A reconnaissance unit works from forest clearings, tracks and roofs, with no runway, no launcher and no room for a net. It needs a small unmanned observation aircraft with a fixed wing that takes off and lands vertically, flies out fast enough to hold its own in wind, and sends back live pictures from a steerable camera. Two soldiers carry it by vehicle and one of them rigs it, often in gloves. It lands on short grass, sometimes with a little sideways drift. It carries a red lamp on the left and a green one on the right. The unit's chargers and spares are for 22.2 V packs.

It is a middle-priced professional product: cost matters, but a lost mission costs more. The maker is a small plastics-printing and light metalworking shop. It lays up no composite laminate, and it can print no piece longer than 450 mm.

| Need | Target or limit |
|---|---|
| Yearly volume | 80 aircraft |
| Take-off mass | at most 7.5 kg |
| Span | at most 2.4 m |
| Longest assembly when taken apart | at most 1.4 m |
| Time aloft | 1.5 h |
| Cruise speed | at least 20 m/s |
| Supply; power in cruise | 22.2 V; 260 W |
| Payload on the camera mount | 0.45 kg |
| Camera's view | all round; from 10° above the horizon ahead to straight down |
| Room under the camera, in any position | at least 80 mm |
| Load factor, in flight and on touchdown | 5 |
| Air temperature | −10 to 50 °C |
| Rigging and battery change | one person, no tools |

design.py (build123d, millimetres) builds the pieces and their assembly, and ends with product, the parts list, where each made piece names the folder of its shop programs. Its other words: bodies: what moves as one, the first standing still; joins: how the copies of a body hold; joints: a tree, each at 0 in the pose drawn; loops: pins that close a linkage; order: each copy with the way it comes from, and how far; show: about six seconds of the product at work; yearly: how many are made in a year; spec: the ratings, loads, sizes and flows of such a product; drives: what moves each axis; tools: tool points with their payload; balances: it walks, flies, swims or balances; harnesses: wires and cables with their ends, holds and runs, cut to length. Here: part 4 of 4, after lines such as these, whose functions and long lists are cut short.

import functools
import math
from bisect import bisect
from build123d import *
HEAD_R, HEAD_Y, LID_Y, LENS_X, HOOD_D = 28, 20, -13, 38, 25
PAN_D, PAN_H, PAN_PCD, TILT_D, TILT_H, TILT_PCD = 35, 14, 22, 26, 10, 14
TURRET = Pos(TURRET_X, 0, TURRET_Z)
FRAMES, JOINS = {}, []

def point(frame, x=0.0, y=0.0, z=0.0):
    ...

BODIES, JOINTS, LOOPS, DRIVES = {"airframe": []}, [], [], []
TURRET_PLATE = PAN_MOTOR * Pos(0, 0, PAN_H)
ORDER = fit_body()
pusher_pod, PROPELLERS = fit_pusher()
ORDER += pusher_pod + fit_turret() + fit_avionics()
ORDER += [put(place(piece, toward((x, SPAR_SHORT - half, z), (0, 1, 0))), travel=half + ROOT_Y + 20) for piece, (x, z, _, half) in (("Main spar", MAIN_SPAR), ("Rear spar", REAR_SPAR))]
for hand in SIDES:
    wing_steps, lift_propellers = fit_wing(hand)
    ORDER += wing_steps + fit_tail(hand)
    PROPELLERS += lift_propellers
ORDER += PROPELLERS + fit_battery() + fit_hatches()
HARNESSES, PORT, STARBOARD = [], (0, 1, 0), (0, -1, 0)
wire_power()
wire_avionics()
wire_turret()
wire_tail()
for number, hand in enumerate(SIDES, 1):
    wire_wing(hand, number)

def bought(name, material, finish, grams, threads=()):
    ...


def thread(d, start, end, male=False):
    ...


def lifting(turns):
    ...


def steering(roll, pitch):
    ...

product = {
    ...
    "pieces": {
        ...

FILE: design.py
        "Battery": bought("semi-solid lithium battery pack 6S 22.2 V 22 Ah, with protection board and thermistor", "lithium cells", "#30343a plastic", 2050),

        "Battery strap": bought("rubber-faced hook-and-loop battery strap 16 x 400", "fabric", "#b3261e fabric", 5),
        "Wing thumb screw": bought("knurled thumb screw M4 x 60, plastic head, nylon thread lock patch", "stainless steel", "black plastic", 7, [thread(4, (0, 0, -40), (0, 0, -60), True)]),
        "Insert M2": {"bought": "INSERT M2x3"},
        "Insert M2.5": {"bought": "INSERT M2.5x4"},
        "Insert M3": {"bought": "INSERT M3x4"},
        "Insert M4": {"bought": "INSERT M4x6"},
        # The thread lock is a dry nylon patch, DIN 267-28.
        **{f"Screw {size}, thread lock": {"bought": f"ISO4762 {size}", "finish": "stainless steel"} for size in ("M2x4", "M2x6", "M2x8", "M2.5x5", "M3x6", "M3x8", "M3x10")},
        **{f"Screw {size} countersunk, thread lock": {"bought": f"ISO10642 {size}", "finish": "stainless steel"} for size in ("M3x8", "M3x10")},
        "Set screw M2x3, thread lock": {"bought": "ISO4026 M2x3", "finish": "stainless steel"},
    },
    "bodies": BODIES,
    "joins": JOINS,
    "joints": JOINTS,
    "loops": LOOPS,
    "drives": DRIVES,
    "tools": [{"on": "Camera window-1", "at": point(TURRET, LENS_X - 1), "payload_kg": 0},
              {"on": "Turret plate-1", "at": point(TURRET_PLATE, PAN_D / 2), "payload_kg": 0.45}],
    "balances": True,
    "harnesses": HARNESSES,
    "order": ORDER,
    "show": [{"move": {**lifting(3), "turret tilt": 60}, "seconds": 1.2, "steady": True},
             {"move": {**lifting(5), "pusher": 720, **steering(0, 26), "turret tilt": 0}, "seconds": 1, "steady": True},
             {"move": {"pusher": 1800, **steering(22, -18), "turret pan": -110, "turret tilt": 35}, "seconds": 1.3, "steady": True},
             {"move": {"pusher": 3240, **steering(-22, 12), "turret pan": 75, "turret tilt": 85}, "seconds": 1.7, "steady": True},
             {"move": {**lifting(8), "pusher": 3600, **steering(0, 0), "turret pan": 0, "turret tilt": 0}, "seconds": 1.2, "steady": True}],
    "spec": {"grams": 6500, "size": [None, 2180, 549], "volts": 22.2, "watts": 260, "run_hours": 1.5, "celsius": [-10, 50]},
}
